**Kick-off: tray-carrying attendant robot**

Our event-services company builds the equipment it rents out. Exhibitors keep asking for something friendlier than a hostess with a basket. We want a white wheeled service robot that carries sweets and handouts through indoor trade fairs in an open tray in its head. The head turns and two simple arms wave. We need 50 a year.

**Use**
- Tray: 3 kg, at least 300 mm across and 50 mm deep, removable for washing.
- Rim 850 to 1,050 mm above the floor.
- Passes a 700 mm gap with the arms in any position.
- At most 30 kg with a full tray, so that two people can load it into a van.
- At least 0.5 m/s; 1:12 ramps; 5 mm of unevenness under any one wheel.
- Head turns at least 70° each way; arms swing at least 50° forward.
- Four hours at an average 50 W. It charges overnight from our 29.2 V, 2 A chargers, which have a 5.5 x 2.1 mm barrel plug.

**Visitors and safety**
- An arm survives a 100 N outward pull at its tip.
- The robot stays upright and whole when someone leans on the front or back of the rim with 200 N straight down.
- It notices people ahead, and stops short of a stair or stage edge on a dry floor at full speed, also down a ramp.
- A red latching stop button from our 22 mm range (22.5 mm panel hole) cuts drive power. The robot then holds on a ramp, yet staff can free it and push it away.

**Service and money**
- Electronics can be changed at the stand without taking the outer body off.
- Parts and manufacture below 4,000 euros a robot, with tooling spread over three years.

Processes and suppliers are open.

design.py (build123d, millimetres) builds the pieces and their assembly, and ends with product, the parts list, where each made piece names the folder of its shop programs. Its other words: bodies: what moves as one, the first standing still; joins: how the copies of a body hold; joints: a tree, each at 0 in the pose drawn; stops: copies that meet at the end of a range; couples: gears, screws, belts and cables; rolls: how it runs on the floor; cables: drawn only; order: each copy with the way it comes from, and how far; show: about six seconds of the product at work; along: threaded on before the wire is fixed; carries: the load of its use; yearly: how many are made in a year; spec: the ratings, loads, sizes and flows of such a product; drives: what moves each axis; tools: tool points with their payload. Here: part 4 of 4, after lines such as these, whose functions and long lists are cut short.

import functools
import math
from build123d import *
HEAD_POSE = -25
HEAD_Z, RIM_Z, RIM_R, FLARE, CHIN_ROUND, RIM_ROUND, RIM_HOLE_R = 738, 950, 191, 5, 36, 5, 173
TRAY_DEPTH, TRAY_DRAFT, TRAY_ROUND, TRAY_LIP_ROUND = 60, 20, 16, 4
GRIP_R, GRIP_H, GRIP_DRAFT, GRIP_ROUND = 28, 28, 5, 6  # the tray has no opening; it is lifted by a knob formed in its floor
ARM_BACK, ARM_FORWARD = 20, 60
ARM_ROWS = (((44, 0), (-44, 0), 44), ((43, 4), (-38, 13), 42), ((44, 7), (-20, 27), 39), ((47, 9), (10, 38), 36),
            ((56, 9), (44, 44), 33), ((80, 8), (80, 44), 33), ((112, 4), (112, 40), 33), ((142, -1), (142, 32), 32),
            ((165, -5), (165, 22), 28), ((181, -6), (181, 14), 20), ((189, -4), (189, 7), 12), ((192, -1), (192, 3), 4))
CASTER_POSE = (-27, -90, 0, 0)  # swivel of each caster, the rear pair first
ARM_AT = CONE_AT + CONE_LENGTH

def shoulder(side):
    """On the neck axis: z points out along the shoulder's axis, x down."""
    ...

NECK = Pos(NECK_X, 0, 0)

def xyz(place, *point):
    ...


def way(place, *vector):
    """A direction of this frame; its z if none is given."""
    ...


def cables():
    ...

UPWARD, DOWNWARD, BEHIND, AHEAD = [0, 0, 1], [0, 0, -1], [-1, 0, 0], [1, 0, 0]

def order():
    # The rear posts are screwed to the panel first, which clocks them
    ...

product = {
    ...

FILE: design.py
    "tools": [{"on": "Tray-1", "at": xyz(NECK, 0, 0, RIM_Z - TRAY_DEPTH + GRIP_H), "payload_kg": 3}],
    "carries": [{"on": ["Tray-1"], "newtons": 30}],
    # Supply rails
    #   25.6 V, 15 A: battery, its plug on the panel, fuse, two poles of the switch socket to the main switch in the skin and back, supply plug.
    #   Charging, 29.2 V, 2 A: from the charging socket in the skin, by the other two poles, through a diode and a 3 A fuse on the board to the battery's side of the main switch.
    #     The socket is dead without a charger, and a charger in it holds the first relay open.
    #   Motor rail, 25.6 V, 10 A: through two relays in series. The first charges the rail through 47 ohms, and the second then bridges them.
    #     A suppressor clamps the rail, and a diode returns to the battery what the motors generate while the relays are open.
    #   12 V, 3 A: a step-down converter on the motor rail, for both servos and the home sensor.
    #   5 V, 2 A, and 3.3 V, 0.5 A: converters ahead of the relays, for the radio controller, encoders, sensors, lights and sound.
    # Loads, each on the control board's socket of the same name
    #   Right and left wheel: a DRV8871 each, limited to 3.5 A; eight cores carry the motor, its encoder and its brake.
    #   Wheel brakes: 0.13 A each, through the stop button and a transistor whose gate is driven with 5 V. Without current they hold 2 N m a wheel; a 1:12 ramp asks 0.9.
    #   Release: two cores behind a 0.75 A resettable fuse on the battery's side of the main switch. While the button is held it lifts both brakes by a transistor
    #     of its own and holds the first relay open, so the robot can be pushed with the stop pressed or the switch off. The controller parks with a tenth of the charge left for this.
    #   Neck motor: a DRV8871, limited to 0.6 A; six cores carry the motor and its encoder. Home: three cores.
    #   Right and left servo: 12 V, ground and the servo bus, 1.5 A each. Three sonars and six drop sensors: 5 V, ground and signal.
    #     The drop sensors are gated in pairs, left, right and rear; one that sees no floor or is unplugged stops the robot.
    #   Stop: four cores behind a 0.75 A resettable fuse. One contact feeds the first relay's coil, the other the second's, the brakes and an input of the controller.
    #   Speaker: two cores from a PAM8302 amplifier.
    #   Head: 5 V, ground, two light returns and I2C to the head board, which lights the tray and feeds both eyes and the range sensor.
    "cables": cables(),  # the ties that hold them to the panel are left out
    "order": order(),
    "show": [{"move": {"head turn": -HEAD_POSE, "right rear swivel": -CASTER_POSE[0], "left rear swivel": -CASTER_POSE[1]}, "light": True, "seconds": 0.8},
             {"move": {"roll": 600}, "seconds": 1.6},
             {"move": {"head turn": -45, "right shoulder": ARM_FORWARD, "left shoulder": -ARM_BACK}, "seconds": 1.3},
             {"move": {"head turn": 75, "right shoulder": -ARM_BACK, "left shoulder": ARM_FORWARD}, "seconds": 1.8},
             {"move": {"head turn": 0, "right shoulder": 0, "left shoulder": 0}, "seconds": 1.2}],
    "spec": {"size": [None, None, RIM_Z], "grams": 24000,
             "volts": 25.6, "watts": 50, "run_hours": 4,
             # A visitor pulls an arm outward by its tip, or leans on the rim from behind or in front
             "loads": [{"on": "Arm-1", "newtons": 100, "way": way(shoulder(-1)), "at": xyz(shoulder(-1), ARM_ROWS[-3][0][0], 0, ARM_AT)},
                       *[{"on": "Head bowl-1", "newtons": 200, "way": DOWNWARD, "at": xyz(NECK, k * (RIM_R - RIM_ROUND), 0, RIM_Z)} for k in (-1, 1)]]},
}
